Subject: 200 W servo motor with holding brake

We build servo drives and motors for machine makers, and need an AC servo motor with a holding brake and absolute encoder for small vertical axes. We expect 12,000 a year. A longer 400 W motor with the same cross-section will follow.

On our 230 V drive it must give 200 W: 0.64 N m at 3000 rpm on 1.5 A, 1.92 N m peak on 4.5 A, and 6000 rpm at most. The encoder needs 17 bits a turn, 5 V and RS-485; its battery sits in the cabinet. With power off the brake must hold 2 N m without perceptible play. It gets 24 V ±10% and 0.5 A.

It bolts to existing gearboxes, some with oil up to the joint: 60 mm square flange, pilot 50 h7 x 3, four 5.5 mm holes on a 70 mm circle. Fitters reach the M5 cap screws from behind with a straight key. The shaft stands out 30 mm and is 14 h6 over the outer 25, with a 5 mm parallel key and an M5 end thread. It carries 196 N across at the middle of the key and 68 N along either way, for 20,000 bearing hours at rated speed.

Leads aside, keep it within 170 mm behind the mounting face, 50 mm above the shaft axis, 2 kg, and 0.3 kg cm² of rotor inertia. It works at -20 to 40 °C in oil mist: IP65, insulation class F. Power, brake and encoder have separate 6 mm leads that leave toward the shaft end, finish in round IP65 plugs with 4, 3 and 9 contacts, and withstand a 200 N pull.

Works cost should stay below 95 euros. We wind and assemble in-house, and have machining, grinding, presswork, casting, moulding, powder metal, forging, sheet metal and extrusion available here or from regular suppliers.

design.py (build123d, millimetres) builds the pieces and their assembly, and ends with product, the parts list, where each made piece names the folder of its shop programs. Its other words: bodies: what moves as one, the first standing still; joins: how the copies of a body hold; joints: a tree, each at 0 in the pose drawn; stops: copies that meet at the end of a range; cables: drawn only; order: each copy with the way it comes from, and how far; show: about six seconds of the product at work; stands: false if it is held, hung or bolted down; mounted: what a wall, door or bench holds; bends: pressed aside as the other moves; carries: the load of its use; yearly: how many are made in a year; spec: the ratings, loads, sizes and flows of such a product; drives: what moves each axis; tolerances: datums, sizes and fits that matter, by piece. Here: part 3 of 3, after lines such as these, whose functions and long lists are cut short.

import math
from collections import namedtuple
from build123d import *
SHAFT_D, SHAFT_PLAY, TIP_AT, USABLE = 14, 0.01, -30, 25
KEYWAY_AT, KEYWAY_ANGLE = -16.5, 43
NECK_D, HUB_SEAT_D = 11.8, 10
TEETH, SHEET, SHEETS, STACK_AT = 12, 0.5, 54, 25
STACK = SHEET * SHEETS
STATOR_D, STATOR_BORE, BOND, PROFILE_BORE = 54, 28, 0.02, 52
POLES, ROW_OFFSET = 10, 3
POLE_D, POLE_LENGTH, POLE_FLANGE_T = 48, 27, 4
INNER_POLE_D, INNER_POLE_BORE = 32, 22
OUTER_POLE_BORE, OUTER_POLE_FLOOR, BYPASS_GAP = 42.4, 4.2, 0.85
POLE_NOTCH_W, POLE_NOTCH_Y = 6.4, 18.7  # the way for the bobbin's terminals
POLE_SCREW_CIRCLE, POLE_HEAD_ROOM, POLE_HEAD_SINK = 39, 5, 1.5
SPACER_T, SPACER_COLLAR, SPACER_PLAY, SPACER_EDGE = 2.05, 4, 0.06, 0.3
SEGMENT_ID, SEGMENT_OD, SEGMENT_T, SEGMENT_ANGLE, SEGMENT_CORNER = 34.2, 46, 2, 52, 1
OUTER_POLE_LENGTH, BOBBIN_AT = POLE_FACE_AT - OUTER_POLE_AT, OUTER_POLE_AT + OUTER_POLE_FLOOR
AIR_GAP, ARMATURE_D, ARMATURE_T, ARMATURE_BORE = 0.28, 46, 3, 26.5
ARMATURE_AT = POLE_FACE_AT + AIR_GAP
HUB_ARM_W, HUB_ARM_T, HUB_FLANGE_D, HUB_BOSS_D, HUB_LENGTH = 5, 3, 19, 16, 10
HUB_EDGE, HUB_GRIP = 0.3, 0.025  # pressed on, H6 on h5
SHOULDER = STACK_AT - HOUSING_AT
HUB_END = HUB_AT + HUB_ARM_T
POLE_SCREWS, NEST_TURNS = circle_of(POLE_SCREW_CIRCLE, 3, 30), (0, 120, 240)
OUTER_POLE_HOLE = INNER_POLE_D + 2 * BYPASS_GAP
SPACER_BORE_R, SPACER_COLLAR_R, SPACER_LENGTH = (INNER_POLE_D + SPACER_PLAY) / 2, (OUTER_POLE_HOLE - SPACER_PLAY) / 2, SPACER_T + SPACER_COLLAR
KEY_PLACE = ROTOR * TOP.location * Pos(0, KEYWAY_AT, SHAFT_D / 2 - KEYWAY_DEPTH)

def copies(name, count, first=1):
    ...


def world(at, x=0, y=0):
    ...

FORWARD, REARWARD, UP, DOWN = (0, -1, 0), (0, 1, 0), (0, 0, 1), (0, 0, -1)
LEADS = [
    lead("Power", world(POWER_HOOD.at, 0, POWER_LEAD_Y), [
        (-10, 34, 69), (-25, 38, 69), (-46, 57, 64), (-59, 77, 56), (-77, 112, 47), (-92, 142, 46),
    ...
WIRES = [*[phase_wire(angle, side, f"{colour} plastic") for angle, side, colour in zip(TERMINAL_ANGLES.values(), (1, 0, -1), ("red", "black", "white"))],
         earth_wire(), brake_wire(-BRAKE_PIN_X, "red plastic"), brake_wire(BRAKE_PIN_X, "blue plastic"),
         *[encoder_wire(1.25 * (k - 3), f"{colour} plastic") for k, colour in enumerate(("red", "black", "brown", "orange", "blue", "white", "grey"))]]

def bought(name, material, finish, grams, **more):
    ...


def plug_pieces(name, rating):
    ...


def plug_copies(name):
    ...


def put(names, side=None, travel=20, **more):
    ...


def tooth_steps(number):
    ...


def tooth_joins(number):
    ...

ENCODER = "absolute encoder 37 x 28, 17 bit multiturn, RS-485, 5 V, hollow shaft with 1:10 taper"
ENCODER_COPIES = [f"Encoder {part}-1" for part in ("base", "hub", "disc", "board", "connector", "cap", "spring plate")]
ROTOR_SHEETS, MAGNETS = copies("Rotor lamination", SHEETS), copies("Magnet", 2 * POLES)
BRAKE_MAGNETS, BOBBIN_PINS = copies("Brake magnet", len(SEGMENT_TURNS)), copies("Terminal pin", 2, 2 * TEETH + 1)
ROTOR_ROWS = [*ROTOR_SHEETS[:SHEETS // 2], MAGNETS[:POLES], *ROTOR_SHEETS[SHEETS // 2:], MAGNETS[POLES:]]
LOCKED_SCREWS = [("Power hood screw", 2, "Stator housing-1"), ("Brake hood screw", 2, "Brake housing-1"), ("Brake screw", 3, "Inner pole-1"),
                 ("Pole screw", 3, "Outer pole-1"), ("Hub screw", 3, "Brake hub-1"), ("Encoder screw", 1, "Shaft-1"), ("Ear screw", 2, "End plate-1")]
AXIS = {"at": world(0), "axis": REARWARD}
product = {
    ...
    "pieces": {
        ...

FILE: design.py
        "Brake magnet": bought("segment magnet 46 x 34.2 x 2, 52 degrees, magnetised through, neodymium N38SH", "neodymium", "nickel", 1.6),
        "Encoder board plug": bought("crimp plug, 7 poles, pitch 1.25, keyed, 1 A", "PA6", "white plastic", 0.15),
        "Encoder base": bought(ENCODER, "aluminium", "aluminium", 22),
        "Encoder hub": bought(ENCODER, "stainless steel", "steel", 13),
        "Encoder disc": bought(ENCODER, "glass", "clear", 1.1),
        "Encoder board": bought(ENCODER, "FR4", "green", 3),
        "Encoder connector": bought(ENCODER, "PA6", "#eee8a0 plastic", 0.35),
        "Encoder cap": bought(ENCODER, "PBT", "#5a4a42 plastic", 3.5),
        "Encoder spring plate": bought(ENCODER, "stainless spring steel", "steel", 1.2),
        **plug_pieces("Power", "250 V, 7 A, earth contact bonded to the shell"),
        **plug_pieces("Brake", "250 V, 7 A"), **plug_pieces("Encoder", "60 V, 3 A"),
        "Oil seal": bought("rotary shaft seal 15 x 25 x 5, type AS, fkm", "rubber FKM", "black rubber", 3.5),
        "Dust seal": bought("rotary shaft seal 9 x 16 x 3, single lip without spring, fkm", "rubber FKM", "black rubber", 0.8),
        "Front bearing outer ring": {"bought": "BEARING 6202"},
        "Front bearing inner ring": {"bought": "BEARING 6202"},
        "Rear bearing outer ring": {"bought": "BEARING 6001"},
        "Rear bearing inner ring": {"bought": "BEARING 6001"},
        "Wave washer": bought("wave spring washer for bearing 6001, 27 x 21 x 0.4, free height 2.2, 100 N at 1.4", "spring steel", "bright steel", 0.7, flexible=True),
        "Bore circlip": bought("bore circlip DIN 472 35 x 1.5, groove 37 x 1.6", "spring steel", "blackened spring steel", 3.3, flexible=True),
        "Bearing circlip": bought("shaft circlip DIN 471 15 x 1, groove 14.3 x 1.1", "spring steel", "blackened spring steel", 0.72, flexible=True),
        "Key": bought("parallel key DIN6885 A 5 x 5 x 22.5, with M3 jacking hole, steel C45", "steel C45", "bright steel", 3.9),
        "Gap shim": bought("shim ring 10 x 16 x 0.5, steel, DIN 988, graded in steps of 0.02", "steel", "bright steel", 0.5),
        "Earth lug": bought("bare crimp ring terminal M3, 0.5-1.5 mm2", "copper, tinned", "tin", 0.4),
        "Lock washer": bought("spring lock washer M3, DIN 7980, square section, 3.1 x 5.6 x 1", "zinc steel", "zinc steel", 0.1),
        "Flange O-ring": {"bought": "ORING 50.5x1.5"},
        "Joint O-ring": {"bought": "ORING 51.5x1.5"},
        "Armature rivet": {"bought": "RIVET 2x2.1"},
        "Hub screw": {"bought": "ISO7045 M2x3"},
        "Front screw": {"bought": "ISO4762 M3x12", "finish": "zinc steel"},
        "Tie screw": {"bought": "ISO4762 M3x55", "finish": "zinc steel"},
        "Cover screw": {"bought": "ISO4762 M3x40", "finish": "zinc steel"},
        "Brake screw": {"bought": "ISO4762 M3x6"},
        "Pole screw": {"bought": "ISO7380 M2.5x8", "finish": "stainless steel"},  # A4, so that it doesn't short the magnets
        "Encoder screw": {"bought": "ISO4762 M3x10"},
        "Ear screw": {"bought": "ISO4762 M2.5x4"},
        "Earth screw": {"bought": "ISO7045 M3x5"},
        "Power hood screw": {"bought": "ISO7045 M2.5x10", "finish": "zinc steel"},
        "Brake hood screw": {"bought": "ISO7045 M2.5x10", "finish": "zinc steel"},
        "Lid screw": {"bought": "ISO7045 M2x6", "finish": "zinc steel"},
    },
    "bodies": {
        "frame": ["Stator housing-1"],
        "rotor": ["Shaft-1", "Key-1", *copies("Balance ring", 2), *ROTOR_SHEETS, *MAGNETS, "Magnet wrap-1", "Front bearing inner ring-1",
                  "Rear bearing inner ring-1", "Bearing circlip-1", "Gap shim-1",
                  "Brake hub-1", *copies("Hub screw", 3), "Encoder hub-1", "Encoder disc-1", "Encoder screw-1"],
        "armature": ["Armature-1", "Leaf spring-1", *copies("Armature rivet", 3)],  # the spring's three screwed points stay on the hub
    },
    "joins": [
        *[join for number in range(TEETH) for join in tooth_joins(number)],
        [f"Tooth lamination-{SHEETS // 2}", "Stator housing-1", "press"],
        *[[name, "Shaft-1", "press"] for name in (*ROTOR_SHEETS, *copies("Balance ring", 2))],  # on a straight knurl, which is drawn plain
        ["Front bearing inner ring-1", "Shaft-1", "press"], ["Rear bearing inner ring-1", "Shaft-1", "press"], ["Brake hub-1", "Shaft-1", "press"],
        ["Key-1", "Shaft-1", "press"],
        ["Front bearing outer ring-1", "Front flange-1", "glue"],  # retaining compound, with the ring held against its shoulder
        *[[name, ROTOR_SHEETS[SHEETS // 4 + SHEETS // 2 * (k // POLES)], "glue"] for k, name in enumerate(MAGNETS)],
        *[["Magnet wrap-1", name, "glue"] for name in MAGNETS],
        ["Insulating cuff-1", "Stator housing-1", "glue"],
        # Thread locker, which also seals the holes that run through
        *[[name, other, "glue"] for screw, count, other in LOCKED_SCREWS for name in copies(screw, count)],
        ["Oil seal-1", "Front flange-1", "press"], ["Dust seal-1", "End plate-1", "press"],
        ["Bore circlip-1", "Front flange-1", "snap"], ["Bearing circlip-1", "Shaft-1", "snap"],
        *[[name, other, "stake"] for name in copies("Armature rivet", 3) for other in ("Armature-1", "Leaf spring-1")],
        *[[name, "Inner pole-1", "magnet"] for name in BRAKE_MAGNETS],
        ["Bobbin-1", "Outer pole-1", "glue"], ["Brake coil-1", "Bobbin-1", "glue"],
        *[["Friction lining-1", pole, "glue"] for pole in ("Inner pole-1", "Outer pole-1")],
        *[[name, other, how] for name in BOBBIN_PINS for other, how in (("Bobbin-1", "press"), ("Brake coil-1", "solder"), ("Coil plug-1", "press"))],
        ["Encoder board plug-1", "Encoder connector-1", "press"],
        ["Rating label-1", "Stator housing-1", "glue"], ["Brake label-1", "Brake housing-1", "glue"],
    ],
    "joints": [
        {"name": "shaft", "type": "hinge", "on": "frame", "moves": "rotor", **AXIS},
        # The brake is drawn released, as under 24 V; without current its magnet holds the armature on the stop
        {"name": "brake", "type": "slide", "on": "rotor", "moves": "armature", "at": world(ARMATURE_AT), "axis": FORWARD, "range": [0, AIR_GAP]},
    ],
    "stops": [{"joint": "brake", "at": AIR_GAP, "between": ["Armature-1", "Outer pole-1"]}],
    "bends": [["Leaf spring-1", name] for name in copies("Hub screw", 3)],
    "drives": [{"joint": "shaft", "by": ["Coil-1", "Magnet-1"], "rated": 0.64, "peak": 1.92, "speed": 36000, "brake": True}],
    "cables": LEADS + WIRES,
    "order": [
        *[tooth_steps(number) for number in range(TEETH)],
        {"group": "stator", "steps": [put("@tooth 1"), *[put(f"@tooth {number}", REARWARD, 40) for number in range(2, TEETH + 1)],
                                      put("Connection board-1", REARWARD, 6)]},
        {"group": "rotor", "steps": [put("Shaft-1"), put("Balance ring-1", REARWARD, 115), *[put(names, REARWARD, 115) for names in ROTOR_ROWS],
                                     put("Balance ring-2", REARWARD, 90), put("Magnet wrap-1", in_place="wound")]},
        {"group": "drive end", "steps": [put("Front flange-1"), put(["Front bearing outer ring-1", "Front bearing inner ring-1"], REARWARD),
                                         put("Bore circlip-1", REARWARD), put("Flange O-ring-1", REARWARD)]},
        {"group": "housed stator", "steps": [put("Stator housing-1"), put("@stator", REARWARD, 55), put("Insulating cuff-1", REARWARD),
                                             put("Power seal-1", UP), put("Lead anchor-1", UP), put("Earth lug-1", UP), put("Lock washer-1", UP),
                                             put("Earth screw-1", UP), put("Power hood-1", UP), put(copies("Power hood screw", 2), UP)]},
        {"group": "brake bobbin", "steps": [put("Bobbin-1"), put(BOBBIN_PINS, UP, 6), put("Brake coil-1", in_place="wound")]},
        {"group": "brake body", "steps": [put("Inner pole-1"), put("Pole spacer-1", REARWARD, 30),
                                          *[put(name, REARWARD, 30) for name in BRAKE_MAGNETS], put("Outer pole-1", REARWARD, 30),
                                          put(copies("Pole screw", 3), FORWARD), put("@brake bobbin", REARWARD, 25), put("Friction lining-1", REARWARD)]},
        {"group": "brake end", "steps": [put("Brake housing-1"), put("@brake body", REARWARD, 40), put(copies("Brake screw", 3), FORWARD, 25),
                                         put("Wave washer-1", FORWARD), put("Joint O-ring-1", FORWARD)]},
        {"group": "armature", "steps": [put("Armature-1"), put("Leaf spring-1", REARWARD), put(copies("Armature rivet", 3), REARWARD),
                                        put("Brake hub-1", REARWARD), put(copies("Hub screw", 3), FORWARD)]},
        {"group": "end plate", "steps": [put("End plate-1"), put("Joint O-ring-2", FORWARD), put("Joint O-ring-3", REARWARD),
                                         put("Dust seal-1", REARWARD)]},
        # The motor is built up on its rotor, and the press bears on the shaft's ends, so that no force passes through a bearing's balls:
        # a sleeve through the seal's bore pushes the front inner ring on, and the shaft then stands on its tip for the rear bearing and the brake hub
        put("@rotor"), put("@drive end", FORWARD, 55), put("Bearing circlip-1", FORWARD, 40),
        put("@housed stator", REARWARD, 130), put(copies("Front screw", 4), FORWARD),
        put(["Rear bearing outer ring-1", "Rear bearing inner ring-1"], REARWARD, 70), put("@brake end", REARWARD, 75),
        put("Brake seal-1", UP), put("Coil plug-1", UP), put("Lead anchor-2", UP), put("Brake hood-1", UP), put(copies("Brake hood screw", 2), UP),
        put("Gap shim-1", REARWARD, 35), put("@armature", REARWARD, 40),
        put("@end plate", REARWARD, 30), put(copies("Tie screw", 4), REARWARD, 60),
        put(ENCODER_COPIES, REARWARD), put("Encoder screw-1", REARWARD), put(copies("Ear screw", 2), REARWARD, 35),
        put("Encoder board plug-1", UP), put("Encoder cover-1", REARWARD, 35), put(copies("Cover screw", 4), REARWARD, 45),
        put("Box seal-1", UP), put("Lead anchor-3", UP), put("Box lid-1", UP), put(copies("Lid screw", 4), UP),

        put("Oil seal-1", FORWARD, 35), put("Key-1", tuple(Plane(KEY_PLACE).z_dir)), put(["Rating label-1", "Brake label-1"], (1, 0, 0)),
        *[put(plug_copies(name), UP) for name in ("Power", "Encoder", "Brake")],
    ],
    "show": [{"move": {"shaft": 180}, "seconds": 1}, {"move": {"shaft": -180}, "seconds": 1}, {"move": {"shaft": 1080}, "seconds": 2.6},
             {"move": {"brake": AIR_GAP}, "seconds": 0.7}, {"move": {"brake": 0}, "seconds": 0.7}],
    "tolerances": {
        "Stator housing": {"features": [{"at": [0, -STATOR_D / 2, SHOULDER + STACK / 2], "size": "H6"}]},
        "Shaft": {"features": [{"at": [(HUB_SEAT_D + HUB_GRIP) / 2, 0, HUB_END - HUB_LENGTH / 2], "size": "h5"}]},
        "Brake hub": {"features": [{"at": [HUB_SEAT_D / 2, 0, HUB_LENGTH / 2], "size": "H6"}]},
        # These three lengths set the two pole faces level
        "Inner pole": {"datums": [[POLE_SCREW_CIRCLE / 2, 0, POLE_FLANGE_T], [POLE_D / 2, 0, POLE_FLANGE_T / 2]],
                       "features": [{"at": [(INNER_POLE_BORE + INNER_POLE_D) / 4, 0, POLE_LENGTH], "place": 0.01}]},
        "Pole spacer": {"datums": [[0, -SEGMENT_OD / 2, 0], [SPACER_BORE_R, 0, SPACER_COLLAR], [*POLE_SCREWS[0], SPACER_T / 2]],
                        "features": [{"at": [0, -SEGMENT_OD / 2, SPACER_T], "place": 0.02}]},
        "Outer pole": {"datums": [[POLE_SCREW_CIRCLE / 2, 0, 0], [OUTER_POLE_HOLE / 2, 0, OUTER_POLE_FLOOR / 2], [0, POLE_NOTCH_Y, OUTER_POLE_FLOOR / 2]],
                       "features": [{"at": [(OUTER_POLE_BORE + POLE_D) / 4, 0, OUTER_POLE_LENGTH], "place": 0.01}]},
    },
    "stands": False,
    "mounted": ["Front flange-1"],
    "carries": [{"on": ["Shaft-1"], "newtons": 196}],
    "spec": {
        "grams": 1500,
        "volts": 230, "watts": 200, "ip": 65,
        "mates": [["Front flange-1", "PCD 70"], ["Shaft-1", "M5"]],
        "loads": [{"on": "Shaft-1", "newtons": 196, "way": DOWN, "at": world(KEYWAY_AT)},
                  {"on": "Shaft-1", "newtons": 68, "way": REARWARD, "at": world(TIP_AT)}, {"joint": "shaft", "newton_metres": 1.92}],
    },
}
